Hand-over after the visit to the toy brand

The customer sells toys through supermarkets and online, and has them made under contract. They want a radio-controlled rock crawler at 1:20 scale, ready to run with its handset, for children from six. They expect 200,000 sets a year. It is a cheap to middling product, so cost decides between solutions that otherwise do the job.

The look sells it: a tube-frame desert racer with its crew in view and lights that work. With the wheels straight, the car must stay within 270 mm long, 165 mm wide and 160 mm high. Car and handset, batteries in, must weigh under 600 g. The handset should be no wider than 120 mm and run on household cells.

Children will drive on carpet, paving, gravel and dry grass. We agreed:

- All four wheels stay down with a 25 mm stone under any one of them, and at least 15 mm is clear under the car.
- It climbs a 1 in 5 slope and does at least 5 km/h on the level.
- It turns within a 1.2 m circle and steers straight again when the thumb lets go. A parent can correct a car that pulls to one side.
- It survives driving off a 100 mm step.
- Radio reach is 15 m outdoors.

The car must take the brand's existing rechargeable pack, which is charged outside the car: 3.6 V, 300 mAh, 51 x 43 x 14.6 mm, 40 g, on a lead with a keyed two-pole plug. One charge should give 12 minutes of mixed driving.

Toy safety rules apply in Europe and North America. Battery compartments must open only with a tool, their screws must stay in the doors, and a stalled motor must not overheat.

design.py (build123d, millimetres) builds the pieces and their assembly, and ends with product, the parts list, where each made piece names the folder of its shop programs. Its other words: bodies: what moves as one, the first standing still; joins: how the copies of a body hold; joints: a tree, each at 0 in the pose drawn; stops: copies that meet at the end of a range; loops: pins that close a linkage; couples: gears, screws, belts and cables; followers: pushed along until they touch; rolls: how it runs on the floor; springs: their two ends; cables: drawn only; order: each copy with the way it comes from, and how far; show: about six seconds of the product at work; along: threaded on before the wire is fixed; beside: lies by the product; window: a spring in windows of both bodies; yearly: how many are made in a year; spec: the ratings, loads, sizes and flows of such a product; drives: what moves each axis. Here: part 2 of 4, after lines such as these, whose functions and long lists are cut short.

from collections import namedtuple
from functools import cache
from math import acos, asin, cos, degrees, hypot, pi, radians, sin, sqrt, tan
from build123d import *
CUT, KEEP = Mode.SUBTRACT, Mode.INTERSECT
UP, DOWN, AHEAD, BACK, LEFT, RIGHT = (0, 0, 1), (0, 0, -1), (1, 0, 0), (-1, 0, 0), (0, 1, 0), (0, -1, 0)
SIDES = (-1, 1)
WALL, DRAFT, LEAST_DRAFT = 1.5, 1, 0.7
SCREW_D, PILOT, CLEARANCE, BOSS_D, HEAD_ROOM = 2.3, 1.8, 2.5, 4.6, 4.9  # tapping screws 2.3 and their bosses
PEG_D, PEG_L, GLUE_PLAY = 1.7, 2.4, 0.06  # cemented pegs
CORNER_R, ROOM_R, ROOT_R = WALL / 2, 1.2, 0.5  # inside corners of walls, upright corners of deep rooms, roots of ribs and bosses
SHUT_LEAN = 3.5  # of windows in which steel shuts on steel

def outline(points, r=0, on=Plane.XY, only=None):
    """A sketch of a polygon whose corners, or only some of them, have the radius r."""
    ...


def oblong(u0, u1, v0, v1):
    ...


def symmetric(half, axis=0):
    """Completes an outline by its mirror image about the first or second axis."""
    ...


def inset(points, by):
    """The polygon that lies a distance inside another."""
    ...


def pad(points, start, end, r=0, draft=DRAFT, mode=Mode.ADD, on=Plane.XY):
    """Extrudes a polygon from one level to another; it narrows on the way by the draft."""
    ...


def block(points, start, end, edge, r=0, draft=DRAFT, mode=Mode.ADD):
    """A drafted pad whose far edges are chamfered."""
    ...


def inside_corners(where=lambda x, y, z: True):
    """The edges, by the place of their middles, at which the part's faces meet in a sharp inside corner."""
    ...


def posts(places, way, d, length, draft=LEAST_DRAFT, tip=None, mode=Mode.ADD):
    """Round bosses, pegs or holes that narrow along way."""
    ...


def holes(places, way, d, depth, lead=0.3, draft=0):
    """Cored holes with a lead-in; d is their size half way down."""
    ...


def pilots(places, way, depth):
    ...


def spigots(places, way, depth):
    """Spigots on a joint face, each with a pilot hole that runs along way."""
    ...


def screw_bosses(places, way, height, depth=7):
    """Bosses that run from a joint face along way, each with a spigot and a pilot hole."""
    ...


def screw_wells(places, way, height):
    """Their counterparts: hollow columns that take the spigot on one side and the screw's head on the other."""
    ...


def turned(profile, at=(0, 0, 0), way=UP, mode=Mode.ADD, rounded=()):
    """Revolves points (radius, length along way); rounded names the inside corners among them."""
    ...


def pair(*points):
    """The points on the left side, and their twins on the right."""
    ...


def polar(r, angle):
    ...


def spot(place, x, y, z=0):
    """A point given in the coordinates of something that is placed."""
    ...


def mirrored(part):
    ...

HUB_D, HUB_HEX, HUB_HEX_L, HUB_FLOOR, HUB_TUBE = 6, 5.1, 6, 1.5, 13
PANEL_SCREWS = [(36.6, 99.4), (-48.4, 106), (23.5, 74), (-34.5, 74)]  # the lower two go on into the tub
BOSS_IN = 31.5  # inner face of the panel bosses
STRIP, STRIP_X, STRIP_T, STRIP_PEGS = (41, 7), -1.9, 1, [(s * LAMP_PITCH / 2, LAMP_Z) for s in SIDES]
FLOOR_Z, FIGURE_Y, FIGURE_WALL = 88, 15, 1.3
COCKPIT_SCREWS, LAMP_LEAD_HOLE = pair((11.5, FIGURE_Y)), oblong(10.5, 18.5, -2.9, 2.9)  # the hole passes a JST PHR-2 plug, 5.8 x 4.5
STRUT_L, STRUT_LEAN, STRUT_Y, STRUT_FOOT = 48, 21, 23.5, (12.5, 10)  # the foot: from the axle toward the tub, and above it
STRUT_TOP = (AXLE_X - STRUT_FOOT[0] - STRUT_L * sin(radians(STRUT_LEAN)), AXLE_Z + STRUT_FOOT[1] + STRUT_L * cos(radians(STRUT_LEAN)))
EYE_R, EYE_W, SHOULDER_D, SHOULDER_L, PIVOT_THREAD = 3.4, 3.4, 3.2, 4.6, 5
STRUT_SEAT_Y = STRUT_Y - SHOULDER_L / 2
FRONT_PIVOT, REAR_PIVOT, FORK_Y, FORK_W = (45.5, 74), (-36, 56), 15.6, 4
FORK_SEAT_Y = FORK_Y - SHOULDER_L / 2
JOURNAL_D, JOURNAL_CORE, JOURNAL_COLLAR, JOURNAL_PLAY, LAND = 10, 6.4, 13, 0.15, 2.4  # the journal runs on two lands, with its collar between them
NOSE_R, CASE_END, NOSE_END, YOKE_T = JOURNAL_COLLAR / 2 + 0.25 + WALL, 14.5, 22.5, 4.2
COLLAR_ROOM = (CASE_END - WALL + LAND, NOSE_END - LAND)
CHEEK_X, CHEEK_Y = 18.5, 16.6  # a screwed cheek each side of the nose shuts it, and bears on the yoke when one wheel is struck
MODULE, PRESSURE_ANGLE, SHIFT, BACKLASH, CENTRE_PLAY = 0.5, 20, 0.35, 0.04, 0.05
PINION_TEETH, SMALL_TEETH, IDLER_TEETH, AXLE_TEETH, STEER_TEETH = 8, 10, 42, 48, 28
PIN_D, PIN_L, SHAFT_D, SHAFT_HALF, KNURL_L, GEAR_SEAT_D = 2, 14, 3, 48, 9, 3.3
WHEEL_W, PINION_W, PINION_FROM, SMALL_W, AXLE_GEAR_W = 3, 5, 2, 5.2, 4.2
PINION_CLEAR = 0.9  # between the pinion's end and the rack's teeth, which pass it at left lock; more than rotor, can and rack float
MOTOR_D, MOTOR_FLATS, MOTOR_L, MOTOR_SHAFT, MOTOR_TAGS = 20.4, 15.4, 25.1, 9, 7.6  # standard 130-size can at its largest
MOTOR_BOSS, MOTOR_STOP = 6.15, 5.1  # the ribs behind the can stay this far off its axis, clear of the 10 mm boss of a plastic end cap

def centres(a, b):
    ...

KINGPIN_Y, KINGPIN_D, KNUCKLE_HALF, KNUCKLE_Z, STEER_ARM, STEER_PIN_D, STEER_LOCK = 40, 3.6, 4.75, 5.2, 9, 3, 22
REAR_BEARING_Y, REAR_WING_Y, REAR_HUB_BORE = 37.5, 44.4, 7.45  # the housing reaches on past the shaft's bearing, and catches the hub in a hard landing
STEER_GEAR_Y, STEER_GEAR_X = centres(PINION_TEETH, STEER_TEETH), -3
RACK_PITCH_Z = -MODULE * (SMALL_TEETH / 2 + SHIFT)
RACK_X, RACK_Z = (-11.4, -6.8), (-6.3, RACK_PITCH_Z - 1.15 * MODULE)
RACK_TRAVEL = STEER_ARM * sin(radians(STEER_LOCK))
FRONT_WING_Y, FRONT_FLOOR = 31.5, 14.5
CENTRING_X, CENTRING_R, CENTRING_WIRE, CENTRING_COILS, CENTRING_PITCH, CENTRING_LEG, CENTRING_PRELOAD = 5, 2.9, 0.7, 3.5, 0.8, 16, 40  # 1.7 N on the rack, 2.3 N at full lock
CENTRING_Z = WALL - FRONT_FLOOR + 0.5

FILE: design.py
SPRING_PEG_W = 2 * CENTRING_R - CENTRING_WIRE
TRIM_X, TRIM_THROW, TRIM_RANGE, TRIM_JOURNAL, TRIM_T = -2.4, 0.6, 35, 6.6, 2.2  # trims the wheels by 4 degrees each way
ECCENTRIC_H = 6.5  # stands above the spring's upper leg however far the coil rides up its post


def make_knuckle():
    """Serves on either side."""
    r, half = HUB_D / 2 + 0.15, KNUCKLE_HALF
    with BuildPart() as knuckle:
        turned([(0, -half), (r + 0.3, -half), (r + 1.35, 0.1 - half), (r + 1.35, half - 0.1), (r + 0.3, half), (0, half)], way=LEFT)
        for way in (UP, DOWN):
            turned([(0, 3), (2.8, 3), (2.75, KNUCKLE_Z), (KINGPIN_D / 2, KNUCKLE_Z), (KINGPIN_D / 2 - 0.04, 9), (KINGPIN_D / 2 - 0.35, 9.4), (0, 9.4)], way=way)
        pad(symmetric([(-STEER_ARM - 2.4, 2.3), (-3.5, 3)]), -1.45, 1.45, r=1.2, draft=0)
        turned([(0, 0), (2.1, 0), (2.05, 2.9), (STEER_PIN_D / 2, 2.9), (STEER_PIN_D / 2 - 0.04, 5.9), (1.2, 6.2), (0, 6.2)], (-STEER_ARM, 0, 0), DOWN)
        holes([(0, -half, 0)], LEFT, 2 * r, 2 * half, lead=0)
    return knuckle.part


def make_steering_rack():
    """Rack and tie bar in one."""
    (rear, front), (low, root), step = RACK_X, RACK_Z, pi * MODULE
    half = lambda z: step / 4 - BACKLASH / 2 - (z - RACK_PITCH_Z) * tan(radians(PRESSURE_ANGLE))
    tip, stop = RACK_PITCH_Z + MODULE, FRONT_WING_Y - WALL - RACK_TRAVEL - 0.05
    with BuildPart() as rack:
        pad(oblong(rear, front, -KINGPIN_Y, KINGPIN_Y), low, root, draft=0)
        for k in range(-4, 4):
            y = STEER_GEAR_Y + (k + 0.5) * step
            pad([(y - half(root), root), (y + half(root), root), (y + half(tip), tip), (y - half(tip), tip)], rear, -PINION_FROM - PINION_W - PINION_CLEAR, draft=0,
                on=Plane.YZ)
        for s in SIDES:
            pad(oblong(-12.3, -5.4, s * (KINGPIN_Y - 3.3), s * (KINGPIN_Y + 3.3)), low, root, r=2, draft=0)
            pad(oblong(-9.9, -8.3, s * 25.5, s * 35.5), root, -0.15)  # runs under the upper housing
            pad(oblong(front - 1, front + 1.6, s * (stop - 2), s * stop), low, root, draft=0)  # meets the end wall at full lock
            with BuildSketch(Plane.XY.offset(low)):
                with Locations((0.35 - STEER_ARM, s * KINGPIN_Y)):
                    SlotCenterToCenter(0.8, STEER_PIN_D + 0.2)
            extrude(amount=root - low, mode=CUT)
        pad(oblong(-10.2, -8, -SPRING_PEG_W / 2 - 0.05, SPRING_PEG_W / 2 + 0.05), low, CENTRING_Z - 0.3, draft=LEAST_DRAFT)
    return rack.part


def make_centring_spring():
    """A hairpin on its post: both legs point to -x."""
    coil = Edge.make_helix(CENTRING_PITCH, CENTRING_PITCH * CENTRING_COILS, CENTRING_R).rotate(Axis.Z, -90)
    with BuildPart() as spring:
        with BuildSketch(Plane(coil @ 0, z_dir=coil % 0)):
            Circle(CENTRING_WIRE / 2)
        sweep(path=coil, is_frenet=True)
        for end in (coil @ 0, coil @ 1):
            posts([end + Vector(0.15, 0, 0)], BACK, CENTRING_WIRE - 0.02, CENTRING_LEG + 0.15, draft=0)
    return spring.part


def make_trim_lever():
    """Turns in the front housing's floor; its eccentric stands between the legs of the centring spring, and a screw in the slot clamps it."""
    reach, fan = CENTRING_X - TRIM_X, TRIM_RANGE + 28
    with BuildPart() as lever:
        with BuildSketch():
            with BuildLine():
                rim = CenterArc((0, 0), reach + 3.8, -fan, 2 * fan)
                Polyline(rim @ 1, (-3, 5.5), (-6, 3.5), (-6, -3.5), (-3, -5.5), rim @ 0)  # a longer tail would hang low when the axle tips
            make_face()
            SlotArc(CenterArc((0, 0), reach, -TRIM_RANGE, 2 * TRIM_RANGE), SCREW_D + 0.1, mode=CUT)
        extrude(amount=-TRIM_T)
        pad(oblong(-3.1, 3.1, -0.6, 0.6), -TRIM_T, 1.2 - TRIM_T, mode=CUT)  # slot for a screwdriver
        posts([(0, 0, 0)], UP, TRIM_JOURNAL, WALL, draft=0)
        posts([(-TRIM_THROW, 0, WALL)], UP, SPRING_PEG_W + 0.08, ECCENTRIC_H)
        holes([(-TRIM_THROW, 0, WALL + ECCENTRIC_H)], DOWN, 2.4, WALL + ECCENTRIC_H, lead=0, draft=LEAST_DRAFT)
    return lever.part


# ---- Axle housings, split at the axle's height
WING_H, MOTOR_ROOM = 5.5, 0.05
BOSS_SEAT = MOTOR_BOSS + 0.05  # takes the 130 motor's locating boss (6.15 +0.05 -0.1), and so holds its pinion in mesh
SPRING_POST_Z = -MOTOR_FLATS / 2 - MOTOR_ROOM  # the centring spring's post also bears the steering motor, under its seat
FRONT_WINGS = symmetric([(-CASE_END, FRONT_WING_Y), (6.5, FRONT_WING_Y), (9, 21)])
FRONT_MIDDLE = oblong(-CASE_END, 10, -20, 20)
FRONT_BOX = symmetric([(0, 13.2), (27.5, 13.2), (30.5, 10.2)])
FRONT_SCREWS = pair((0.8, 25.5), (4.9, 15))
LEAD_NOTCH_Y = -10.8
IDLER_X = -centres(SMALL_TEETH, AXLE_TEETH)
DRIVE_MOTOR_X, DRIVE_MOTOR_Y, REAR_SIDE, REAR_H = IDLER_X - centres(PINION_TEETH, IDLER_TEETH), 3, 17.3, 9.4
IDLER_Y = DRIVE_MOTOR_Y + 3.6
AXLE_GEAR_Y = IDLER_Y + WHEEL_W + 0.7
GEAR_SEAT = (AXLE_GEAR_Y - 2.4, AXLE_GEAR_Y + 3.4)
SHAFT_PROFILE = [(0, -SHAFT_HALF), (SHAFT_D / 2 - 0.3, -SHAFT_HALF), (SHAFT_D / 2, 0.5 - SHAFT_HALF), (SHAFT_D / 2, GEAR_SEAT[0] - 0.4), (GEAR_SEAT_D / 2, GEAR_SEAT[0]),
                 (GEAR_SEAT_D / 2, GEAR_SEAT[1]), (SHAFT_D / 2, GEAR_SEAT[1] + 0.4), (SHAFT_D / 2, SHAFT_HALF - 0.5), (SHAFT_D / 2 - 0.3, SHAFT_HALF), (0, SHAFT_HALF)]
REAR_END, HUMP_H = DRIVE_MOTOR_X - 13, 14.6
REAR_MIDDLE = oblong(REAR_END, CASE_END, -REAR_SIDE, REAR_SIDE)
REAR_BOX, REAR_WINGS, GEAR_HUMP = oblong(REAR_END, -6.5, -28.5, 0), oblong(-10.5, 5.5, -REAR_WING_Y, REAR_WING_Y), oblong(-27.4, CASE_END, 2.5, REAR_SIDE)
REAR_SCREWS = [(7.4, -4.6), (REAR_END + 5.9, 11), *pair((-6.7, 32))]
KINGPIN_TOP, KINGPIN_ARM_T, GUSSET_W = 13.4, 2.6, 3.4
GUSSET = [(18.8, 7), (37.5, 7), (37.5, 12.9), (35.5, 12.9), (18.8, 8.2)]  # y, z: from the kingpin's boss across the arm's root to the middle of the housing


def shell_of(blocks, s, steps):
    """Blocks (outline, height, chamfer) on one side of the joint face, and the room in them; steps says where they meet in a radius."""
    with BuildPart() as outside:
        for points, height, edge in blocks:
            block(points, 0, height, edge)
        fillet(inside_corners(steps), CORNER_R)
    add(outside.part if s > 0 else outside.part.mirror(Plane.XY))
    for points, height, edge in blocks:
        deep, bevel = height - WALL, max(edge - 0.8, 0.3)
        levels = [(0, 0), (deep - bevel, 0), (deep, bevel)]
        loft([outline(inset(points, WALL + z * tan(radians(DRAFT)) + by), CORNER_R, Plane.XY.offset(s * z)) for z, by in levels], ruled=True, mode=CUT)


def journal_seat(way):
    turned([(0, CASE_END - 0.6), (NOSE_R, CASE_END - 0.6), (NOSE_R, NOSE_END - 1), (NOSE_R - 0.8, NOSE_END - 0.1), (0, NOSE_END + 0.05)], way=way)
    r = JOURNAL_D / 2 + 0.1
    near, far = COLLAR_ROOM
    turned([(0, CASE_END - WALL - 1), (r, CASE_END - WALL - 1), (r, near - 0.04), (NOSE_R - WALL, near + 0.04), (NOSE_R - WALL, far - 0.04),
            (r, far + 0.04), (r, NOSE_END + 1), (0, NOSE_END + 1)], way=way, mode=CUT)


def cheeks(end, s):
    """The two cheeks beside the nose; end is the way that the nose points along x, and s is 1 for an upper half."""
    places, half, height = pair((end * CHEEK_X, CHEEK_Y, 0)), *((2.2, 7.6) if s > 0 else (3.95, 5.5))
    for _, y, _ in places:
        pad(oblong(end * (CASE_END - 0.4), end * NOSE_END, y - half, y + half), 0, s * height, draft=LEAST_DRAFT)
    if s > 0:
        spigots(places, UP, 6.3)
    else:
        screw_wells(places, DOWN, height)


def strut_lugs(x):
    z = STRUT_FOOT[1]
    for s, way in zip(SIDES, (LEFT, RIGHT)):
        block(oblong(x - 2.8, x + 2.8, s * (STRUT_SEAT_Y - PIVOT_THREAD - 1.3), s * (STRUT_SEAT_Y + 0.1)), 0, z + 2.8, 1.3)
        holes([(x, s * (STRUT_SEAT_Y + 0.1), z)], way, PILOT, PIVOT_THREAD + 0.6, lead=0)
        posts([(x, s * STRUT_SEAT_Y, z)], -Vector(way), SHOULDER_D + 0.4, 1, draft=0, mode=CUT)


def motor_room(frame):
    """Cuts the cradle ribs to the can, and the wall before it to the boss."""
    with BuildSketch(frame.offset(0.075)) as can:
        Circle(MOTOR_D / 2 + MOTOR_ROOM)
        Rectangle(MOTOR_D + 1, MOTOR_FLATS + 2 * MOTOR_ROOM, mode=KEEP)
    extrude(can.sketch, -MOTOR_L - 0.15, mode=CUT)
    posts([frame.origin], frame.z_dir, BOSS_SEAT, PINION_FROM, draft=0, mode=CUT)


def cradle_rib(x, span, floor, s):
    """A rib across the steering motor, with a radius along both sides of its root."""
    half, tip = WALL / 2, WALL / 2 - (floor - WALL) * tan(radians(LEAST_DRAFT))
    section = [(x + u, s * z) for u, z in symmetric([(2, floor + 0.3), (2, floor), (half, floor), (tip, WALL)], 1)]
    roots = [(x + side * half, s * floor) for side in SIDES]
    rib = extrude(outline(section, ROOT_R, Plane.XZ, roots), 12, both=True, mode=Mode.PRIVATE)
    add(rib & pad(oblong(x - 1.8, x + 1.8, *span), s * (floor + 0.3), 0, draft=LEAST_DRAFT, mode=Mode.PRIVATE))


STEER_MOTOR = Plane((0, 0, 0), x_dir=LEFT, z_dir=BACK)
DRIVE_MOTOR = Plane((DRIVE_MOTOR_X, DRIVE_MOTOR_Y, 0), x_dir=AHEAD, z_dir=LEFT)
STEER_PIN_X, DRIVE_PIN_Y = -0.9, DRIVE_MOTOR_Y + 1


def front_half(s, wing, middle, box):
    """What the two front halves share; s is 1 for the upper one."""
    ceiling = s * (box - WALL + 0.3)
    pad(oblong(9, 26.8, -13.7, 13.7), 0, s * (box - 5.4))  # a ledge along each side of the motor box
    for y in (-7.8, 7.8):  # ribs down its face
        pad(oblong(29.6, 31.1, y - 0.9, y + 0.9), 0, s * (box - 3.4))
    band = [(25.5, -0.4), (25.5, 1.1), (27.8, 1.1), (31.1, -2.6), (31.1, -3.8), (30, -3.8), (27, -0.4)]  # over its front edge
    pad([(x, s * (box + z)) for x, z in band], -3.8, 3.8, draft=0, on=Plane.XZ)
    shell_of([(FRONT_WINGS, wing, 1), (FRONT_MIDDLE, middle, 2.5), (FRONT_BOX, box, 3.2)], s, lambda x, y, z: abs(y) > 19 and z > 4)
    journal_seat(BACK)
    cheeks(-1, s)
    with BuildPart() as ribs:  # they hold motor and gear
        for x in (11, 20):
            cradle_rib(x, (-6.5 if s > 0 else -9.5, 9.5), box - WALL, s)
        pad(oblong(MOTOR_L + 0.09, MOTOR_L + 1.5, -4, 4), ceiling, s * MOTOR_STOP, draft=LEAST_DRAFT)
        pad(oblong(STEER_GEAR_X + 0.1, -0.09, 5.8, 12.4), s * (middle - WALL + 0.3), 0, draft=LEAST_DRAFT)
        if s > 0:  # the boss's seat; below, the centring spring's legs need the room
            pad(oblong(-WALL, -0.09, -6.5, 6.5), middle - WALL + 0.3, 0, draft=LEAST_DRAFT)
        pad(oblong(-CASE_END + 1.3, STEER_GEAR_X - WHEEL_W - SMALL_W - 0.4, STEER_GEAR_Y - 2, STEER_GEAR_Y + 2), s * (middle - 1.45), 0, draft=LEAST_DRAFT)
        posts([(-CASE_END + 0.5, STEER_GEAR_Y, 0)], BACK, 4.4, 2.2, draft=0)
    add(ribs.part)
    motor_room(STEER_MOTOR)
    posts([(STEER_PIN_X + 0.1, STEER_GEAR_Y, 0)], BACK, PIN_D + 0.04, PIN_L + 0.2, draft=0, mode=CUT)
    split(bisect_by=Plane.XY, keep=Keep.TOP if s > 0 else Keep.BOTTOM)


def kingpin_arms(s, height, thick):
    seat = KNUCKLE_Z + 0.2
    for side in SIDES:
        pad([(-5.5, side * (FRONT_WING_Y - 1.3)), (5.5, side * (FRONT_WING_Y - 1.3)), (3.9, side * KINGPIN_Y), (-3.9, side * KINGPIN_Y)], s * seat,
            s * (seat + thick))
    posts(pair((0, KINGPIN_Y, s * seat)), (0, 0, s), 8.6, height - seat, draft=5)
    posts(pair((0, KINGPIN_Y, s * seat)), (0, 0, s), KINGPIN_D + 0.25, height - seat, mode=CUT)
    holes(pair((0, KINGPIN_Y, s * seat)), (0, 0, s), KINGPIN_D + 0.1, 0.4)


def make_front_housing_upper():
    with BuildPart() as housing:
        front_half(1, WING_H, 11.5, 11)
        kingpin_arms(1, KINGPIN_TOP, KINGPIN_ARM_T)
        for s in SIDES:
            pad(oblong(-4.5, 5.5, s * 18.8, s * (FRONT_WING_Y - 0.6)), WING_H - 0.4, KNUCKLE_Z + KINGPIN_ARM_T + 0.3, draft=8)
            pad(oblong(-5.6, 5.6, s * (FRONT_WING_Y - 1.35), s * (FRONT_WING_Y - 0.02)), 0, KNUCKLE_Z + 0.3, draft=LEAST_DRAFT)
            gusset = pad([(s * y, z) for y, z in GUSSET], -GUSSET_W, GUSSET_W, draft=0, on=Plane.YZ, mode=Mode.PRIVATE)
            add(gusset & pad(oblong(-GUSSET_W / 2, GUSSET_W / 2, s * 18, s * KINGPIN_Y), 6.5, KINGPIN_TOP, mode=Mode.PRIVATE))
            pad(oblong(-8.5, 1.5, s * 7.5, s * 15.5), 11.3, 12.1, draft=35)  # raised fields on the middle
            pad(oblong(11.5, 25.5, s * 6, s * 8.6), 10.8, 11.5, draft=30)  # ribs of the motor box
        pad(oblong(-10, 26.5, -4.4, 4.4), 10.8, 12.2, draft=35)
        add(pad(oblong(29.6, 31.3, -4.4, 4.4), 0, 7.6, mode=Mode.PRIVATE))
        screw_bosses([(x, y, 0) for x, y in FRONT_SCREWS[:2]], UP, WING_H, depth=6.3)
        screw_bosses([(x, y, 0) for x, y in FRONT_SCREWS[2:]], UP, 10.3)
        for s in SIDES:  # the lugs' inner faces, drafted for the core
            for start, reach, ceiling, face in ((17, STRUT_SEAT_Y + 0.25, WING_H - 1.3, 2.95), (14.65, 18.6, 10.1, 3.1)):
                pad(oblong(WALL - CASE_END - 0.4, face - STRUT_FOOT[0], s * start, s * reach), ceiling, 0)
        strut_lugs(-STRUT_FOOT[0])
        pad(oblong(WALL - CASE_END - 0.4, 3 - CASE_END, -15.5, -6.4), 10.1, 0)  # doubles the wall round the leads' notch
        pad(oblong(-CASE_END - 1, 4 - CASE_END, LEAD_NOTCH_Y - 1.6, LEAD_NOTCH_Y + 1.6), 0, 3, draft=3, mode=CUT)
    return housing.part


def make_front_housing_lower():
    floor, wing = WALL - FRONT_FLOOR, WALL + 0.15 - RACK_Z[0]
    with BuildPart() as housing:
        front_half(-1, wing, FRONT_FLOOR, FRONT_FLOOR)
        kingpin_arms(-1, 10, 2.4)
        add(pad(oblong(29.6, 31.3, -4.4, 4.4), 0, -11, mode=Mode.PRIVATE))
        pad(oblong(STEER_GEAR_X + 1.2, -0.09, -10, -5.8), floor - 0.3, -1.5, draft=LEAST_DRAFT)
        for s in SIDES:
            pad(oblong(RACK_X[0] - 0.2, RACK_X[1] + 0.2, s * (FRONT_WING_Y - 3), s * (FRONT_WING_Y + 1)), 0, RACK_Z[0] - 0.1, mode=CUT)
        pad(oblong(RACK_X[0] - 0.8, RACK_X[1] - 0.2, STEER_GEAR_Y - 0.6, STEER_GEAR_Y + 0.8), floor - 0.3, RACK_Z[0] - 0.1, draft=LEAST_DRAFT)  # holds the rack in mesh
        posts([(CENTRING_X, 0, floor - 0.2)], UP, BOSS_D + 0.2, SPRING_POST_Z - floor + 0.2)
        pilots([(CENTRING_X, 0, -FRONT_FLOOR)], UP, FRONT_FLOOR + SPRING_POST_Z)
        holes([(TRIM_X, 0, -FRONT_FLOOR)], UP, TRIM_JOURNAL + 0.2, WALL, lead=0)
        screw_wells([(x, y, 0) for x, y in FRONT_SCREWS[:2]], DOWN, wing)
        screw_wells([(x, y, 0) for x, y in FRONT_SCREWS[2:]], DOWN, FRONT_FLOOR)
        fillet(inside_corners(lambda x, y, z: abs(z + wing - WALL) < 0.01 and 20 < abs(y) < 30), ROOT_R)  # roots of the outer wells
    return housing.part


def rear_half(s):
    """What the two rear halves share; s is 1 for the upper one."""
    ceiling, x = s * (REAR_H - WALL + 0.1), DRIVE_MOTOR_X
    shell_of([(REAR_WINGS, WING_H + 2, 1.5), (REAR_BOX, REAR_H, 2), (REAR_MIDDLE, REAR_H, 2), (GEAR_HUMP, HUMP_H, 2)], s, lambda x, y, z: y > 0 or y < -17 and z < 4)
    journal_seat(AHEAD)
    cheeks(1, s)
    with BuildPart() as ribs:  # they hold motor, gear and shaft
        for y in (-4, -15):
            pad(oblong(REAR_BOX[0][0] + 1.2, x + 9.5, y - 0.75, y + 0.75), ceiling, s * 1.5, draft=LEAST_DRAFT)
        pad(oblong(x - 4, x + 4, DRIVE_MOTOR_Y - MOTOR_L - 1.5, DRIVE_MOTOR_Y - MOTOR_L - 0.09), ceiling, s * MOTOR_STOP, draft=LEAST_DRAFT)
        pad(oblong(REAR_END + 1.2, IDLER_X - 3.5, DRIVE_MOTOR_Y + 0.09, DRIVE_MOTOR_Y + 1.3), s * (HUMP_H - 2.2), 0, draft=LEAST_DRAFT)  # the boss's seat
        pad(oblong(REAR_END, GEAR_HUMP[0][0] + WALL, DRIVE_MOTOR_Y, IDLER_Y), ceiling, s * HUMP_H, draft=0, mode=CUT)  # it is lower beside the hump
        pad(oblong(IDLER_X - 4, IDLER_X + 2.2, DRIVE_MOTOR_Y + 0.09, IDLER_Y - 0.1), s * (HUMP_H - 1.2), 0, draft=LEAST_DRAFT)
        pad(oblong(IDLER_X - 2.2, IDLER_X + 2.2, IDLER_Y + WHEEL_W + SMALL_W + 0.15, REAR_SIDE - 1.3), s * (HUMP_H - 1.45), 0, draft=LEAST_DRAFT)
        posts([(IDLER_X, REAR_SIDE - 1, 0)], LEFT, 4.4, 3, draft=0)
        for side in SIDES:
            for y in (REAR_SIDE, REAR_BEARING_Y):  # bearings of the shaft
                pad(oblong(-3.6, 4.6, side * (y - WALL), side * y), s * (WING_H + 1.2), 0, draft=LEAST_DRAFT)
    add(ribs.part)
    for side in SIDES:
        posts([(0, side * (REAR_WING_Y - 2), 0)], (0, side, 0), REAR_HUB_BORE, 3, draft=0, mode=CUT)
    motor_room(DRIVE_MOTOR)
    posts([(IDLER_X, DRIVE_PIN_Y - 0.1, 0)], LEFT, PIN_D + 0.04, PIN_L + 0.2, draft=0, mode=CUT)
    posts([(0, -SHAFT_HALF, 0)], LEFT, SHAFT_D + 0.15, 2 * SHAFT_HALF, draft=0, mode=CUT)
    split(bisect_by=Plane.XY, keep=Keep.TOP if s > 0 else Keep.BOTTOM)
    fillet(inside_corners(lambda u, v, w: u < IDLER_X - 3.7 and 0 < v - DRIVE_MOTOR_Y < WALL and abs(w) < abs(ceiling)), ROOT_R)  # roots of the boss's seat


def make_rear_housing_upper():
    with BuildPart() as housing:
        rear_half(1)
        screw_bosses([(x, y, 0) for x, y in REAR_SCREWS[:2]], UP, REAR_H - 1.2)
        screw_bosses([(x, y, 0) for x, y in REAR_SCREWS[2:]], UP, WING_H + 0.8, depth=6.3)
        strut_lugs(STRUT_FOOT[0])
        pad(oblong(CASE_END - 2, CASE_END + 1, LEAD_NOTCH_Y - 1.6, LEAD_NOTCH_Y + 1.6), 0, 3, draft=3, mode=CUT)
    return housing.part


def make_rear_housing_lower():
    with BuildPart() as housing:
        rear_half(-1)
        x, y = REAR_SCREWS[1]
        pad(oblong(REAR_MIDDLE[0][0] + 1.1, x, y - 2.6, y + 2.6), 1.3 - REAR_H, 0, draft=LEAST_DRAFT)  # ties the well to the wall
        screw_wells([(x, y, 0) for x, y in REAR_SCREWS[:2]], DOWN, REAR_H)
        screw_wells([(x, y, 0) for x, y in REAR_SCREWS[2:]], DOWN, WING_H + 2)
    return housing.part


# ---- Tub, lid and battery door, in the car's own coordinates
TUB_BOTTOM, BAY_TOP, TUB_TOP, TUB_Y, WELL_Y, NOSE_X = 52.5, 69, 80, 29.3, 9.6, 50
TUB_FLOOR, LID_TOP, TOWER_TOP, TOWER_Y, TOWER_X = BAY_TOP + WALL, FLOOR_Z, 95, 17.4, (38.5, 62)
LID = symmetric([(-40, TUB_Y), (19, TUB_Y), (30, 21), (40, 21)])
TRAY = symmetric([(-40.3, WELL_Y), (-40, TUB_Y), (19, TUB_Y), (30, 21), (40, 21), (40.2, WELL_Y), (NOSE_X, WELL_Y)])
SKIRT = symmetric([(-40.3, WELL_Y), (-31.3, WELL_Y), (-31, 26), (-28, TUB_Y), (19, TUB_Y), (30, 21), (30.2, WELL_Y), (NOSE_X, WELL_Y)])
BAY = symmetric([(-29.3, 25.3), (-27.3, 27.6), (18.4, 27.6), (28.3, 20.1)])
WELLS = [oblong(30.2, 48.5, -8.1, 8.1), oblong(-38.5, -30.9, -8.1, 8.1)]
STEP = [(TUB_Y - 1, -27.5, 19.5, 52.7, 57), (35, -21.5, 10, 53.3, 56.2)]  # y, from x, to x, bottom, top
JAW, JAW_Y, JAW_WINDOW = [(29.6, 52.8), (48.4, 52.8), (48.4, 63.5), (29.6, 65.5)], 12, oblong(33.5, 36.5, 56, 62.5)
NOSE_SCREW, LID_SCREWS = (NOSE_X + 1.6, 0), pair((-33.6, 20.4), (33, 15))  # the nose's screw holds the front tower down
PACK, PACK_X = (43, 51, 14.6), -3.8  # three AA-size cells in a sleeve
SOCKET, PLUG, SADDLE_H = (5.6, 14, 7.5), (4, 12, 5.8), 2  # SM 2.5 two-pole housings
PLUG_AT = (22.8, -2.5, TUB_BOTTOM + SADDLE_H + SOCKET[2] / 2)  # the pair lies loose on the door, and comes out of the bay on its leads
HOOK_Y, DOOR_SCREW = (12, 18), (-34.8, 0)
CAPTIVE_D, CAPTIVE_L, CAPTIVE_THREAD, CAPTIVE_NECK, NUT_FLATS, NUT_H = 2.5, 9, 3.4, 1.8, 5, 2  # the door's necked M2.5 screw and its ISO 4032 nut
NUT_KEEPER = symmetric([(DOOR_SCREW[0] + x, y) for x, y in ((-0.8, 3.1), (0.8, 3.1), (0.8, 0.8), (3.1, 0.8))])  # a post of T section on the lid
KEEPER_Z, KEEPER_DRAFT = TUB_BOTTOM + WALL + NUT_H + 1, 0.5  # it ends just over the door's nut and shuts it in its nest
LEDGE_X, LEDGE_TOP = (26.2, 28.3), TUB_BOTTOM + WALL  # the ledges for the door's hooks
SWITCH_AT, SWITCH, SWITCH_TRAVEL = (39.5, 0, TUB_BOTTOM + WALL), (12.7, 6.9, 8), 4
RECEIVER, RECEIVER_Z, BOARD_T, RECEIVER_SCREWS = (44, 38), 75.5, 1.2, [(-18, -15), (18, 15)]
RECEIVER_X, BAY_LEAD_HOLE, LID_WINDOW = -3, oblong(17.9, 24, -20.6, -12.4), oblong(2, 29, -4, 11.6)  # for the battery's socket, and for fingers on the lamp's plug
TUNING_COIL, SLUG_HOLE, AERIAL_SLOT_X = (-13, 11.8), 3.5, (-23, 24)  # the coil's place on the receiver, and the lid's slots for the aerial
GRIP_Y, GRIP_H = -5.6, 1.8
LEAD_GRIPS = [oblong(x0, x1, GRIP_Y - 1.3, GRIP_Y + 1.3) for x0, x1 in ((47.5, 52.8), (-41.3, -37.5))]  # notches that the lid closes over the motors' leads
TOWER_RELIEF = [[(50.5, 79), (50.5, TUB_TOP), (63, 87), (63, 79)], [(-41, 79), (-41, TUB_TOP), (-63, 87), (-63, 79)]]


def ledge_window(s, z):
    """Section of the way by which steel reaches a ledge; its three sides that stand free in the bay lean for the shut-off."""
    free, walled = ((z - LEDGE_TOP) * tan(radians(angle)) for angle in (SHUT_LEAN, LEAST_DRAFT))
    return oblong(LEDGE_X[0] - free, LEDGE_X[1] + walled, s * (HOOK_Y[0] + 0.2 - free), s * (HOOK_Y[1] - 0.2 + free))


def tub_wells(mode):
    for well in WELLS:
        block(well, TUB_TOP, TUB_BOTTOM + WALL, CORNER_R, r=ROOM_R, draft=LEAST_DRAFT, mode=mode)


def ledge_windows(mode):
    for s in SIDES:
        loft([outline(ledge_window(s, z), on=Plane.XY.offset(z)) for z in (LEDGE_TOP, TUB_FLOOR)], ruled=True, mode=mode)


def beside_skirt():
    """The space under the tray's left side, drafted for the slide and rounded along the skirt."""
    inner, outer = WELL_Y - 4, TUB_Y + 4
    section = [(inner, BAY_TOP), (outer, BAY_TOP + 0.4), (outer, TUB_BOTTOM), (inner, TUB_BOTTOM)]
    with BuildPart() as space:
        pad(section, -48, 58, draft=0, on=Plane.YZ)
        pad(SKIRT, TUB_TOP, TUB_BOTTOM, r=1.5, draft=LEAST_DRAFT, mode=CUT)
        fillet([edge for edge in space.faces().sort_by(Axis.Z)[-1].edges() if -45 < edge.center().X < 55 and edge.center().Y < TUB_Y], CORNER_R)
        pad(section, -48, SKIRT[0][0] + 2, draft=0, on=Plane.YZ)  # the radius stops short of the rear corner
    return space.part

def make_tub():
    beside = beside_skirt()
    with BuildPart() as tub:
        pad(TRAY, TUB_TOP, BAY_TOP - 1, r=1.5, draft=LEAST_DRAFT)
        add([beside, mirrored(beside)], mode=CUT)
        pad(SKIRT, TUB_TOP, TUB_BOTTOM, r=1.5, draft=LEAST_DRAFT)
        for s in SIDES:
            loft([outline(oblong(*row[1:]), on=Plane.XZ.offset(-s * row[0])) for row in STEP], ruled=True)
        fillet(inside_corners(lambda x, y, z: STEP[1][4] < z < STEP[0][4]), CORNER_R)
        with BuildPart():  # what stands out from the sides
            for s, way in zip(SIDES, (RIGHT, LEFT)):
                for k in range(13):  # tread of the running board
                    pad(oblong(-17 + 2 * k, -16 + 2 * k, 56, 57.3), -s * (TUB_Y - 0.6), -s * 33.6, draft=3, on=Plane.XZ)
                pad(JAW, -s * (WELL_Y - 0.6), -s * JAW_Y, draft=2, on=Plane.XZ)
                posts([(x, s * (WELL_Y - 0.6), z) for x, z in (FRONT_PIVOT, REAR_PIVOT)], way, 5.2, FORK_SEAT_Y - WELL_Y + 0.6, draft=1)
                for x, z in PANEL_SCREWS[2:]:
                    posts([(x, s * 23, z)], way, 5, BOSS_IN - 0.1 - 23)
                    pad(oblong(x - 1.8, x + 1.8, z - 4.1, z - 2.7), -s * 24, -s * (BOSS_IN + 1.4), draft=0, on=Plane.XZ)  # the cage rests on it
                    pad(oblong(x - 1.2, x + 1.2, z - 3, z - 2), -s * 24, -s * (BOSS_IN - 0.1), draft=0, on=Plane.XZ)
        for room, start, end in ((inset(symmetric(TRAY[:6]), WALL), TUB_TOP, TUB_FLOOR), (BAY, TUB_BOTTOM, BAY_TOP)):
            block(room, start, end, CORNER_R, r=ROOM_R, draft=LEAST_DRAFT, mode=CUT)
        tub_wells(CUT)
        for s, way in zip(SIDES, (LEFT, RIGHT)):
            x = PANEL_SCREWS[3][0]
            pad(oblong(x - 2.1, x + 2.1, s * 25, s * (TUB_Y - 1)), TUB_FLOOR - 0.2, 76.5)
            pilots([(x, s * (BOSS_IN - 0.1), z) for x, z in PANEL_SCREWS[2:]], way, 5.7)
            pilots([(x, s * FORK_SEAT_Y, z) for x, z in (FRONT_PIVOT, REAR_PIVOT)], way, PIVOT_THREAD + 1)
            pad(JAW_WINDOW, -s * (JAW_Y + 0.5), -s * 7.5, draft=1, on=Plane.XZ, mode=CUT)
        with BuildPart():  # ribs round the pack, and the ledges
            for s in SIDES:
                pad(oblong(PACK_X - PACK[0] / 2 - 4.6, PACK_X - PACK[0] / 2 - 0.2, s * 7.4, s * 8.6), BAY_TOP + 0.2, TUB_BOTTOM + 3, draft=LEAST_DRAFT)
                pad(oblong(-24, 16, s * 14.4, s * 15.6), BAY_TOP + 0.2, TUB_BOTTOM + PACK[2] + 0.2, draft=0)
                pad(oblong(LEDGE_X[0] + 0.1, LEDGE_X[1] + 0.5, s * (HOOK_Y[0] + 0.3), s * (HOOK_Y[1] - 0.3)), TUB_BOTTOM, LEDGE_TOP, draft=0)
            x = PACK_X + PACK[0] / 2
            pad(oblong(x + 0.2, x + 1.5, -4, 4), BAY_TOP + 0.2, TUB_BOTTOM + PACK[2] / 2 - 1, draft=LEAST_DRAFT)  # keeps the pack off the plug
        ledge_windows(CUT)
        x, _, z = SWITCH_AT
        pocket = oblong(x - SWITCH[0] / 2, x + SWITCH[0] / 2, -SWITCH[1] / 2, SWITCH[1] / 2)
        pad(inset(pocket, -1.2), z - 0.2, z + 3, draft=0)
        pad(inset(pocket, -GLUE_PLAY / 2), z, z + 3, draft=0, mode=CUT)
        pad(oblong(x - 4.5, x + 4.5, -2, 2), TUB_BOTTOM, z, draft=0, mode=CUT)
        pad(oblong(WELLS[1][0][0] - 0.2, WELLS[1][1][0] + 0.2, -4.2, 4.2), z - 0.2, z + NUT_H + 0.5, draft=0)
        nest = [(DOOR_SCREW[0] + u, DOOR_SCREW[1] + v) for u, v in (polar((NUT_FLATS - 0.08) / sqrt(3), 30 + 60 * k) for k in range(6))]
        pad(nest, z, z + NUT_H + 0.5, draft=0, mode=CUT)
        pad(inset(nest, -0.3), z + NUT_H + 0.5, z + NUT_H + 0.1, draft=35, mode=CUT)
        holes([(*DOOR_SCREW, TUB_BOTTOM)], UP, CAPTIVE_D + 0.3, WALL)
        pad(oblong(NOSE_X - 1, NOSE_X + 1.7, -8, 8), TUB_TOP, TUB_TOP - 6, r=0.8)
        posts([(*NOSE_SCREW, TUB_TOP)], DOWN, 5.4, 8.6)
        screw_bosses([(*NOSE_SCREW, TUB_TOP)], DOWN, 8)
        screw_bosses([(x, y, TUB_TOP) for x, y in LID_SCREWS], DOWN, TUB_TOP - TUB_FLOOR + 0.2)
        for grip in LEAD_GRIPS:
            pad(grip, TUB_TOP, TUB_TOP - GRIP_H, draft=3, mode=CUT)
        posts([(RECEIVER_X + x, y, TUB_FLOOR - 0.2) for x, y in RECEIVER_SCREWS], UP, BOSS_D, RECEIVER_Z - TUB_FLOOR + 0.2)
        posts([(RECEIVER_X + x, -y, TUB_FLOOR - 0.2) for x, y in RECEIVER_SCREWS], UP, 3, RECEIVER_Z - TUB_FLOOR + 0.2)
        pilots([(RECEIVER_X + x, y, RECEIVER_Z) for x, y in RECEIVER_SCREWS], DOWN, 5.4)
        pad(BAY_LEAD_HOLE, TUB_FLOOR, BAY_TOP, r=0.6, draft=0, mode=CUT)
    return tub.part


def make_tub_lid():
    x, z = STRUT_TOP
    with BuildPart() as lid:
        towers = [oblong(s * TOWER_X[0], s * TOWER_X[1], -TOWER_Y, TOWER_Y) for s in SIDES]
        block(LID, TUB_TOP, LID_TOP, 1, r=1.5)
        for tower in towers:
            block(tower, TUB_TOP, TOWER_TOP, 1.5)
        fillet(inside_corners(), CORNER_R)
        block(inset(LID, WALL), TUB_TOP, LID_TOP - WALL, CORNER_R, r=ROOM_R, mode=CUT)
        for tower in towers:
            block(inset(tower, WALL), TUB_TOP, TOWER_TOP - WALL, 1, r=ROOM_R + 0.3, mode=CUT)
        for s in SIDES:  # ribs from tower to tower
            pad(oblong(-TOWER_X[0] - 0.7, TOWER_X[0] + 0.7, s * (TOWER_Y - WALL + 0.1), s * (TOWER_Y - 0.1)), LID_TOP - WALL + 0.2, TUB_TOP + 0.3)
        pad(oblong(NOSE_X - WALL, NOSE_X + 0.2, 1.2 - TOWER_Y, TOWER_Y - 1.2), TOWER_TOP - WALL + 0.2, TUB_TOP, draft=LEAST_DRAFT)  # stands on the tub's nose
        for end in SIDES:  # a rib across each tower takes the struts' load
            pad(oblong(end * x - 0.6, end * x + 0.6, 1.2 - TOWER_Y, TOWER_Y - 1.2), TOWER_TOP - WALL + 0.2, z - 4)
        pad(NUT_KEEPER, LID_TOP - WALL + 0.2, KEEPER_Z, r=ROOT_R, draft=KEEPER_DRAFT)
        fillet(inside_corners(lambda u, v, w: w > TUB_TOP + 1), ROOT_R)
        for relief in TOWER_RELIEF:
            pad(relief, -TOWER_Y - 1, TOWER_Y + 1, draft=0, on=Plane.XZ, mode=CUT)
        for end in SIDES:
            for s in SIDES:
                pad(oblong(end * x - 2.1, end * x + 2.1, s * (STRUT_SEAT_Y - PIVOT_THREAD - 2.2), s * (TOWER_Y - 1)), TOWER_TOP - WALL + 0.2, z - 2.6)
        for s, way in zip(SIDES, (LEFT, RIGHT)):
            posts([(end * x, s * (TOWER_Y - 0.8), z) for end in SIDES], (0, s, 0), 5.2, STRUT_SEAT_Y - TOWER_Y + 0.8, draft=1)
            pilots([(end * x, s * STRUT_SEAT_Y, z) for end in SIDES], way, PIVOT_THREAD + 1)
        screw_wells([(u, v, TUB_TOP) for u, v in LID_SCREWS], UP, LID_TOP - TUB_TOP)
        screw_wells([(*NOSE_SCREW, TUB_TOP)], UP, TOWER_TOP - TUB_TOP)
        posts([(u, v, LID_TOP - 1) for u, v in COCKPIT_SCREWS], DOWN, BOSS_D + 0.4, 6.2)
        pilots([(u, v, LID_TOP) for u, v in COCKPIT_SCREWS], DOWN, 7.2)
        holes([(*DOOR_SCREW, KEEPER_Z)], UP, CAPTIVE_D + 0.6, 1, lead=0, draft=DRAFT)  # room for the tip of the door's screw
        pad(LID_WINDOW, LID_TOP, LID_TOP - WALL, r=2, draft=0, mode=CUT)
        holes([(RECEIVER_X + TUNING_COIL[0], TUNING_COIL[1], LID_TOP)], DOWN, SLUG_HOLE, WALL, lead=0)
        for u, s in ((AERIAL_SLOT_X[0], 1), *[(AERIAL_SLOT_X[1], s) for s in SIDES]):
            pad(oblong(u - 1, u + 1, s * (TOWER_Y - 2), s * (TOWER_Y + 0.5)), TUB_TOP, LID_TOP - 2 * WALL, draft=3, mode=CUT)
    return lid.part


DOOR = symmetric([(-38.5, 5), (-34, 8.6), (-30.4, 11), (-30.4, 25.6), (-27.7, 28.7), (18.8, 28.7), (29.4, 20.7)])
DOOR_T, DOOR_TAB_X = 2, 23
DOOR_BOSS = CAPTIVE_THREAD + 1.2  # the thread backs right into this boss, and stays behind its narrow floor


def make_battery_door():
    under, hook = TUB_BOTTOM - DOOR_T, TUB_BOTTOM + WALL + 0.2
    with BuildPart() as door:
        pad(DOOR, TUB_BOTTOM, under, r=1, draft=3)
        for s in SIDES:
            pad(oblong(-24, 14, s * (PACK[1] / 2 + 0.3), s * (PACK[1] / 2 + 1.8)), TUB_BOTTOM, TUB_BOTTOM + 2.5, draft=2)
            pad(oblong(DOOR_TAB_X + 1.2, 31, s * HOOK_Y[0], s * HOOK_Y[1]), under, TUB_BOTTOM, draft=0, mode=CUT)
            pad([(DOOR_TAB_X - 0.9, TUB_BOTTOM), (DOOR_TAB_X + 1.2, TUB_BOTTOM), (DOOR_TAB_X + 1.3, hook), (27.3, hook), (27.9, hook + 0.4), (27.9, hook + 1.8),
                 (DOOR_TAB_X - 0.8, hook + 1.8)], -s * (HOOK_Y[0] + 0.6), -s * (HOOK_Y[1] - 0.6), draft=0, on=Plane.XZ)
        for k in range(4):  # grip
            pad(oblong(-22 + 2.4 * k, -21 + 2.4 * k, -8, 8), under, under - 0.5, draft=15)
        for y in (-4.5, 4.5):  # saddles keep the plug's leads over the hooks
            pad(oblong(PLUG_AT[0] - 3.4, PLUG_AT[0] + 3.4, PLUG_AT[1] + y - 0.6, PLUG_AT[1] + y + 0.6), TUB_BOTTOM, TUB_BOTTOM + SADDLE_H, draft=2)
        posts([(*DOOR_SCREW, under)], DOWN, 6.2, DOOR_BOSS - DOOR_T, draft=3)
        holes([(*DOOR_SCREW, TUB_BOTTOM)], DOWN, CAPTIVE_D + 0.4, CAPTIVE_THREAD, lead=0, draft=LEAST_DRAFT)
        holes([(*DOOR_SCREW, TUB_BOTTOM - DOOR_BOSS)], UP, CAPTIVE_NECK + 0.25, DOOR_BOSS, lead=0.2)
    return door.part


# ---- Handset: x to the right, y toward the aerial, z = 0 at the seam
HANDSET = symmetric([(25.5, -23), (31, -36), (43, -48), (52.6, -37), (54, -20), (51, 9), (34.5, 29), (25.5, 23)], 1)
CREST, CHIN = symmetric([(7.5, 8), (10.8, 26), (9.4, 28)], 1), symmetric([(9, -28.6), (18.5, -21.5), (14, -2), (8, 3)], 1)
FACE_Z, BACK_Z, STICK_X, DISH_R, DISH_Z = 12, -20, 32.5, 17, 12.8
STICK_Z, TRUNNION_D, TRUNNION_AT, STICK_REACH, STEM, CAP_D, CAP_Z = 8.2, 3, 7, 5, 4.2, 15.4, (15.4, 19.4)
STICK_SLOT = 3.3  # the key closes with travel to spare; then the stem meets the slot's end, so that the shell takes a hard thumb
SENDER = symmetric([(6.5, -22.5), (6.5, -11), (43, -11), (43, 11), (7.6, 11), (7.6, 23)], 1)
SENDER_Z, AERIAL_D, AERIAL_EYE, AERIAL_WRAP, AERIAL_TAIL, AERIAL_TOP, TIP_D, TIP_L = 0.4, 1.6, 3.2, 235, 3.3, 79, 4.6, 10
SENDER_TOP, SENDER_SCREWS, INDICATOR = SENDER_Z + BOARD_T, [(AERIAL_EYE, 18), (0, -18)], (0, 12.6)
KEY_H, KEY_TRAVEL, KEY_GAP = 5, 0.8, 0.1
STICKS = [Location((-STICK_X, 0, STICK_Z), (0, 0, 90)), Location((STICK_X, 0, STICK_Z))]  # each rocks about its own y
CELL_D, CELL_L, CELL_BAY, CELL_BAY_Z, CONTACT_T = 14.3, 50.3, (28.5, 14.8), (BACK_Z + WALL, -3.9), 0.4  # AA (IEC R6)
CELL_Y, CELL_Z = 7.3, sum(CELL_BAY_Z) / 2
HANDSET_SCREWS = [(s * x, y) for x, y in ((43.5, -31), (33.5, 20.3)) for s in SIDES]
CELL_DOOR, CELL_DOOR_SCREWS = oblong(-38, 38, -16.2, 16.2), [(s * 34, 0) for s in SIDES]
NAIL_NOTCH = oblong(CELL_DOOR[0][0] - 1.5, CELL_DOOR[0][0] + 2, -5, 5)  # in the shell: a fingernail lifts the door here, and the door's gate vestige stands free
SUNK_L, SUNK_THREAD, SUNK_NECK = 11, 4.6, 1.6  # the door's necked screws back out into the bosses, and stay in the door
TAG_Y, TAG_W = 13, 2.4  # the contacts' tags come up beside the board, in view and well away from the keys' pins
KEY_RIBS = [(-1, -STICK_REACH, STICK_X + 2), (-1, STICK_REACH, STICK_X + 2), (1, 0, STICK_X + STICK_REACH + 1.5)]  # they bear the board under the keys: end, y, reach


def trunnion_seats(root):
    """Blades that reach from a shell to the sticks' axes, hollowed to the trunnions."""
    with BuildPart() as blades:
        for place in STICKS:
            for s in SIDES:
                pad(oblong(-3.1, 3.1, s * TRUNNION_AT - 1.1, s * TRUNNION_AT + 1.1), root(spot(place, 0, s * TRUNNION_AT)) - STICK_Z, 0, draft=LEAST_DRAFT,
                    on=Plane(place))
    add(blades.part)
    for place in STICKS:
        posts([spot(place, 0, -TRUNNION_AT - 2)], Plane(place).y_dir, TRUNNION_D + 0.2, 2 * TRUNNION_AT + 4, draft=0, mode=CUT)


def make_handset_front():
    with BuildPart() as front:
        block(HANDSET, 0, FACE_Z, 3, r=6)
        block(CREST, 0, FACE_Z + 2, 1)
        block(CHIN, 0, FACE_Z + 2, 2.5)
        pad(oblong(-2.4, 2.4, 27, 28.7), 0, SENDER_TOP + AERIAL_D + 1.6)  # collar round the aerial
        for s in SIDES:
            turned([(0, 7), (DISH_R + 0.1, 7), (DISH_R, FACE_Z + 1.4), (DISH_R - 0.8, FACE_Z + 2.2), (14.2, FACE_Z + 2.2), (13.4, FACE_Z + 1),
                    (12.6, FACE_Z + 1), (12.2, FACE_Z + 1.7), (11.2, FACE_Z + 1.7), (10.4, DISH_Z), (0, DISH_Z)], (s * STICK_X, 0, 0))
            pad([(s * x, y) for x, y in ((26, 16), (33.6, 23.4), (44.5, 11.5))], FACE_Z - 0.3, FACE_Z + 0.9, r=1, draft=25)  # horn
            pad([(s * x, y) for x, y in ((23, -19.6), (41, -19.6), (41, -12), (23, -12))], FACE_Z - 0.3, FACE_Z + 0.8, draft=20)  # step under the dish
            pad([(s * x, y) for x, y in ((42, -14), (44.4, -12.6), (50, -31), (48.2, -35.5))], FACE_Z - 0.3, FACE_Z + 0.7, draft=20)  # stripe down the grip
            pad([(s * x, y) for x, y in ((8.5, 3.6), (16.5, 6), (21.5, 13.5), (9.5, 12))], FACE_Z - 0.3, FACE_Z + 0.6, draft=20)
            pad([(s * x, y) for x, y in ((9, 0), (15.5, 2.8), (18.5, -8.4), (12, -9.4))], FACE_Z - 0.3, FACE_Z + 1, draft=20)  # web from chin to dish
            for y in (-10.5, -16):
                pad([(s * x, y + v) for x, v in ((47.4, -1.2), (50, 1.6), (50, 0.4), (47.4, -2.4))], FACE_Z + 0.2, FACE_Z - 0.5, draft=0, mode=CUT)  # vents
        block(inset(HANDSET, WALL), 0, FACE_Z - WALL, WALL, r=4.5, mode=CUT)
        block(inset(CREST, WALL), 0, FACE_Z + 0.5, 0.3, mode=CUT)
        block(inset(CHIN, WALL), 0, FACE_Z + 0.5, 1.5, mode=CUT)
        posts([(s * STICK_X, 0, 6) for s in SIDES], UP, 2 * DISH_R - 3.2, DISH_Z - WALL - 6, mode=CUT)
        with BuildSketch(Plane.XY.offset(FACE_Z + 2)) as relief:
            with Locations((0, -7.5)):
                Ellipse(5.6, 3.6)
            for r in (8, 10.2, 12.4):
                SlotArc(CenterArc((0, INDICATOR[1]), r, 62, 56), 1)
            with Locations(*[(x, 9.8) for x in (-3.6, -1.2, 1.2, 3.6)]):
                Rectangle(1.2, 1.4)
            add(outline(symmetric([(3.8, 15), (4.3, 18.2)], 1)))  # field over the indicator
            for s in SIDES:
                add(outline([(s * x, y) for x, y in ((8.8, -11.6), (11.2, -10.8), (11.6, -17.4), (9, -20))]))
        extrude(amount=-0.4, mode=CUT)
        for place in STICKS:
            pad(oblong(-STICK_SLOT, STICK_SLOT, -STEM / 2 - 0.8, STEM / 2 + 0.8), 2, 6, r=0.6, draft=0, on=Plane(place), mode=CUT)
        holes([(*INDICATOR, FACE_Z + 2)], DOWN, 3.2, WALL, lead=0)
        trunnion_seats(lambda at: DISH_Z - WALL + 0.2)
        screw_bosses([(x, y, 0) for x, y in HANDSET_SCREWS], UP, FACE_Z - WALL + 0.9)
        pad(oblong(-AERIAL_D / 2 - 0.2, AERIAL_D / 2 + 0.2, 25, 29), 0, SENDER_TOP + AERIAL_D + 0.2, mode=CUT)
    return front.part


def make_handset_back():
    (long, wide), (floor, roof) = CELL_BAY, CELL_BAY_Z
    bay = oblong(-long - 0.15, long + 0.15, -wide - 0.15, wide + 0.15)
    with BuildPart() as back:
        block(HANDSET, 0, BACK_Z, 4, r=6)
        for bulge in (CREST, CHIN):
            block(bulge, 0, -9, 1)
        block(inset(HANDSET, WALL), 0, BACK_Z + WALL, 2.5, r=4.5, mode=CUT)
        for bulge in (CREST, CHIN):
            block(inset(bulge, WALL), 0, WALL - 9, 0.3, mode=CUT)
        pad(inset(CELL_DOOR, -1.4), floor - 0.5, floor + WALL, r=2)
        pad(inset(NAIL_NOTCH, -1.4), floor - 0.5, floor + WALL, r=1.5, draft=0)
        pad(inset(bay, -WALL), floor, roof + 1.4, r=ROOM_R, draft=LEAST_DRAFT)
        fillet(inside_corners(lambda x, y, z: floor - 0.1 < z < floor + WALL + 0.1), CORNER_R)
        posts([(x, y, floor) for x, y in CELL_DOOR_SCREWS], UP, BOSS_D + 0.4, SUNK_L + 0.5)
        posts([(x, y, floor - 0.3) for x, y in SENDER_SCREWS], UP, BOSS_D + 0.5, SENDER_Z - floor + 0.3)
        trunnion_seats(lambda at: roof + 1.2 if abs(at[0]) < long else floor - 0.3)
        with BuildPart():
            for end, y, reach in KEY_RIBS:
                pad(oblong(end * (long + 0.8), end * reach, y - 0.8, y + 0.8), floor - 0.3, SENDER_Z, draft=LEAST_DRAFT)
        pad(inset(CELL_DOOR, -0.15), BACK_Z, floor, r=1.2, mode=CUT)
        pad(NAIL_NOTCH, BACK_Z, floor, r=0.8, draft=0, mode=CUT)
        block(bay, floor, roof, ROOT_R, r=0.8, draft=LEAST_DRAFT, mode=CUT)
        with BuildPart(mode=CUT):  # slots for the contacts' tags
            for end in SIDES:
                for y in (-TAG_Y, TAG_Y):
                    pad(oblong(end * long, end * (long - CONTACT_T - 0.6), y - TAG_W / 2 + 0.02, y + TAG_W / 2 - 0.02), roof - 3, roof + 1.4, draft=0)
        holes([(x, y, floor) for x, y in CELL_DOOR_SCREWS], UP, CLEARANCE + 0.1, SUNK_THREAD + 0.1, draft=LEAST_DRAFT)
        pilots([(x, y, floor + SUNK_THREAD + 0.1) for x, y in CELL_DOOR_SCREWS], UP, SUNK_L - WALL - SUNK_THREAD + 0.6)
        pilots([(x, y, SENDER_Z) for x, y in SENDER_SCREWS], DOWN, 9)
        screw_wells([(x, y, 0) for x, y in HANDSET_SCREWS], DOWN, -BACK_Z)
    return back.part


def make_cell_door():
    with BuildPart() as door:
        pad(CELL_DOOR, BACK_Z + WALL, BACK_Z, r=1, draft=2)
        pad(oblong(-18, 18, -0.6, 0.6), BACK_Z + WALL, BACK_Z + 2 * WALL + 1, draft=2)  # parts the cells
        posts([(x, y, BACK_Z) for x, y in CELL_DOOR_SCREWS], UP, 4.5, 1, tip=CLEARANCE, mode=CUT)
        holes([(x, y, BACK_Z) for x, y in CELL_DOOR_SCREWS], UP, SUNK_NECK + 0.25, WALL, lead=0)
    return door.part


def make_stick_rocker():
    """Rocks about y on its trunnions and presses one of two keys."""
    under = SENDER_TOP + KEY_H + KEY_GAP - STICK_Z
    with BuildPart() as rocker:
        pad(oblong(-STICK_REACH - 0.6, STICK_REACH + 0.6, -2.5, 2.5), under, 1, r=0.6, draft=0)
        end, shoulder, r = TRUNNION_AT + 1.2, TRUNNION_AT - 1.3, TRUNNION_D / 2 - 0.02
        turned(symmetric([(0, end), (r, end), (r, shoulder), (2.25, shoulder)]), way=LEFT)
        pad(oblong(-STEM / 2, STEM / 2, -STEM / 2, STEM / 2), 0, CAP_Z[1] - WALL - STICK_Z, draft=LEAST_DRAFT)
    return rocker.part


def make_stick_cap():
    (low, top), r = (z - STICK_Z for z in CAP_Z), CAP_D / 2
    with BuildPart() as cap:
        turned([(0, top - 0.3), (r - 1.6, top), (r - 0.6, top), (r - 0.05, top - 0.6), (r, low), (r - 1.2, low), (r - 1.3, top - WALL), (4.2, top - WALL),
                (4.15, low - 1.2), (0, low - 1.2)])
        grip = STEM / 2 - (low - 1.2) * tan(radians(LEAST_DRAFT)) + GLUE_PLAY / 2
        pad(oblong(-grip, grip, -grip, grip), low - 1.2, top - WALL, draft=LEAST_DRAFT, mode=CUT)
    return cap.part


def make_aerial():
    """Spring wire, with an eye that closes round the board's screw, under its washer head."""
    x, y = SENDER_SCREWS[0]
    with BuildPart() as aerial:
        with BuildLine():
            Line((0, AERIAL_TOP), (0, y))
            eye = CenterArc((x, y), AERIAL_EYE, 180, AERIAL_WRAP)
            Line(eye @ 1, eye @ 1 + (eye % 1) * AERIAL_TAIL)
        with BuildSketch(Plane.XZ.offset(-AERIAL_TOP)):
            Circle(AERIAL_D / 2)
        sweep()
    return aerial.part


def make_aerial_tip():
    with BuildPart() as tip:
        posts([(0, 0, 0)], UP, TIP_D, TIP_L)
        fillet(tip.edges().group_by(Axis.Z)[-1], 1.6)
        holes([(0, 0, 0)], UP, AERIAL_D + GLUE_PLAY, 7, lead=0.2)
    return tip.part


# ---- Circuit boards, bare, each with its underside at z = 0
def drilled(places, d, depth):
    holes([(x, y, 0) for x, y in places], UP, d, depth, lead=0)


BOARD_HOLE, STRIP_HOLE, WIRE_DRILL, LEAD_DRILL = 2.6, 2.1, 1, 0.6
Header = namedtuple("Header", "poles pitch pin_x drill wide high")  # pin_x is the pins' place from the mouth
EH3, EH2, PH2 = Header(3, 2.5, -6.7, 0.95, 10, 4.2), Header(2, 2.5, -6.7, 1, 7.5, 4.2), Header(2, 2, -6.9, 0.75, 5.9, 4.8)  # JST EH and PH, side entry
RECEIVER_OUTLINE, STRIP_OUTLINE = (oblong(-long / 2, long / 2, -wide / 2, wide / 2) for long, wide in (RECEIVER, STRIP))
RECEIVER_AERIAL, SENDER_LEADS, STRIP_LEADS = (-19.5, 8.5), [(-19, 8.4), (-19, -8.4)], [(3.2, -2), (5.2, -2)]  # solder holes for wires
SUPPLY_SOCKET_Y, STEER_SOCKET_Y = -9, 0.1
SOCKETS = [Location((RECEIVER[0] / 2, y, BOARD_T)) for y in (SUPPLY_SOCKET_Y, STEER_SOCKET_Y)] + [Location((-RECEIVER[0] / 2, -3, BOARD_T), (0, 0, 180))]  # supply, steering, drive
SOCKET_SIZES = [EH3, PH2, EH2]  # the supply's plug has three poles, the middle one empty, and is too wide for any other socket
LAMP_PINS, HEADER_L, HEADER_PIN_Z, COIL_PITCH, COIL_DRILL = (18, 7.2), 6, 1.85, 4, 0.8
LAMP_SOCKET = Plane((LAMP_PINS[0] - HEADER_PIN_Z, LAMP_PINS[1], BOARD_T + HEADER_L), x_dir=UP, z_dir=AHEAD).location  # its mouth looks up through the lid's window
KEYS = [place * Location((s * STICK_REACH, 0, SENDER_TOP - STICK_Z), (0, 0, 90)) for place in STICKS for s in SIDES]
KEY_PINS = [(s * 3.25, t * 2.25) for t in SIDES for s in SIDES]
SENDER_SLOTS = [[spot(place, x, s * TRUNNION_AT + y)[:2] for x, y in oblong(-3.4, 3.4, -1.4, 1.4)] for place in STICKS for s in SIDES]


def pin_row(size):
    return [(k - (size.poles - 1) / 2) * size.pitch for k in range(size.poles)]


def make_receiver_board():
    with BuildPart() as board:
        pad(RECEIVER_OUTLINE, 0, BOARD_T, draft=0)
        drilled(RECEIVER_SCREWS, BOARD_HOLE, BOARD_T)
        for place, size in zip(SOCKETS, SOCKET_SIZES):
            drilled([spot(place, size.pin_x, y)[:2] for y in pin_row(size)], size.drill, BOARD_T)
        drilled([(LAMP_PINS[0], LAMP_PINS[1] + y) for y in pin_row(PH2)], PH2.drill, BOARD_T)
        drilled([(TUNING_COIL[0] + s * COIL_PITCH / 2, TUNING_COIL[1]) for s in SIDES], COIL_DRILL, BOARD_T)
        drilled([RECEIVER_AERIAL], WIRE_DRILL, BOARD_T)
    return board.part


def make_lamp_board():
    with BuildPart() as board:
        pad(STRIP_OUTLINE, 0, STRIP_T, r=1.4, draft=0)
        drilled([(y, 0) for y, _ in STRIP_PEGS], STRIP_HOLE, STRIP_T)
        drilled(STRIP_LEADS, LEAD_DRILL, STRIP_T)
    return board.part


def make_transmitter_board():
    with BuildPart() as board:
        pad(SENDER, 0, BOARD_T, r=1, draft=0)
        for slot in SENDER_SLOTS:
            pad(slot, 0, BOARD_T, r=0.5, draft=0, mode=CUT)
        drilled(SENDER_SCREWS, BOARD_HOLE, BOARD_T)
        drilled([spot(key, x, y)[:2] for key in KEYS for x, y in KEY_PINS], 1.1, BOARD_T)
        drilled(SENDER_LEADS, WIRE_DRILL, BOARD_T)
        drilled([(INDICATOR[0] + s * 1.27, INDICATOR[1]) for s in SIDES], 0.9, BOARD_T)
    return board.part


# ---- Bought parts
def cross_recess(top, span):
    for turn in (0, 90):
        pad(oblong(-span / 2, span / 2, -0.28, 0.28), top, top - 0.9, draft=0, on=Plane.XY.rotated((0, 0, turn + 20)), mode=CUT)


def make_tapping_screw(d, length):
    r, high = 0.95 * d, 0.827 * d
    with BuildPart() as screw:
        turned([(0, -length), (0.1 * d, -length), (d / 2, 0.8 * d - length), (d / 2, 0), (r, 0), (r, 0.48 * d), (0.64 * d, high), (0, high)])
        cross_recess(high, 1.1 * d)
    return screw.part


def make_countersunk_screw():
    r, neck, thread = SCREW_D / 2, SUNK_NECK / 2, SUNK_THREAD - SUNK_L
    with BuildPart() as screw:
        turned([(0, -SUNK_L), (0.7, -SUNK_L), (r, 0.6 - SUNK_L), (r, thread), (neck, thread), (neck, -1), (CLEARANCE / 2, -1), (2.25, 0), (0, 0)])
        cross_recess(0, 2.2)
    return screw.part


def make_captive_screw():
    r, neck, thread = CAPTIVE_D / 2, CAPTIVE_NECK / 2, CAPTIVE_THREAD - CAPTIVE_L
    with BuildPart() as screw:
        turned([(0, -CAPTIVE_L), (r - 0.25, -CAPTIVE_L), (r, 0.25 - CAPTIVE_L), (r, thread), (neck, thread), (neck, 0), (2.5, 0), (2.5, 1.2), (1.7, 2.1), (0, 2.1)])
        cross_recess(2.1, 2.8)
    return screw.part


def make_door_nut():
    with BuildPart() as nut:
        with BuildSketch():
            RegularPolygon(NUT_FLATS / 2, 6, major_radius=False)
            Circle(CAPTIVE_D / 2, mode=CUT)
        extrude(amount=NUT_H)
    return nut.part


def make_aerial_screw():
    r, washer = SCREW_D / 2, AERIAL_EYE + AERIAL_D / 2
    with BuildPart() as screw:
        turned([(0, -8), (0.2, -8), (r, -6.2), (r, 0), (washer, 0), (washer, 0.7), (2.2, 0.8), (1.6, 2.1), (0, 2.1)])
        cross_recess(2.1, 2.5)
    return screw.part
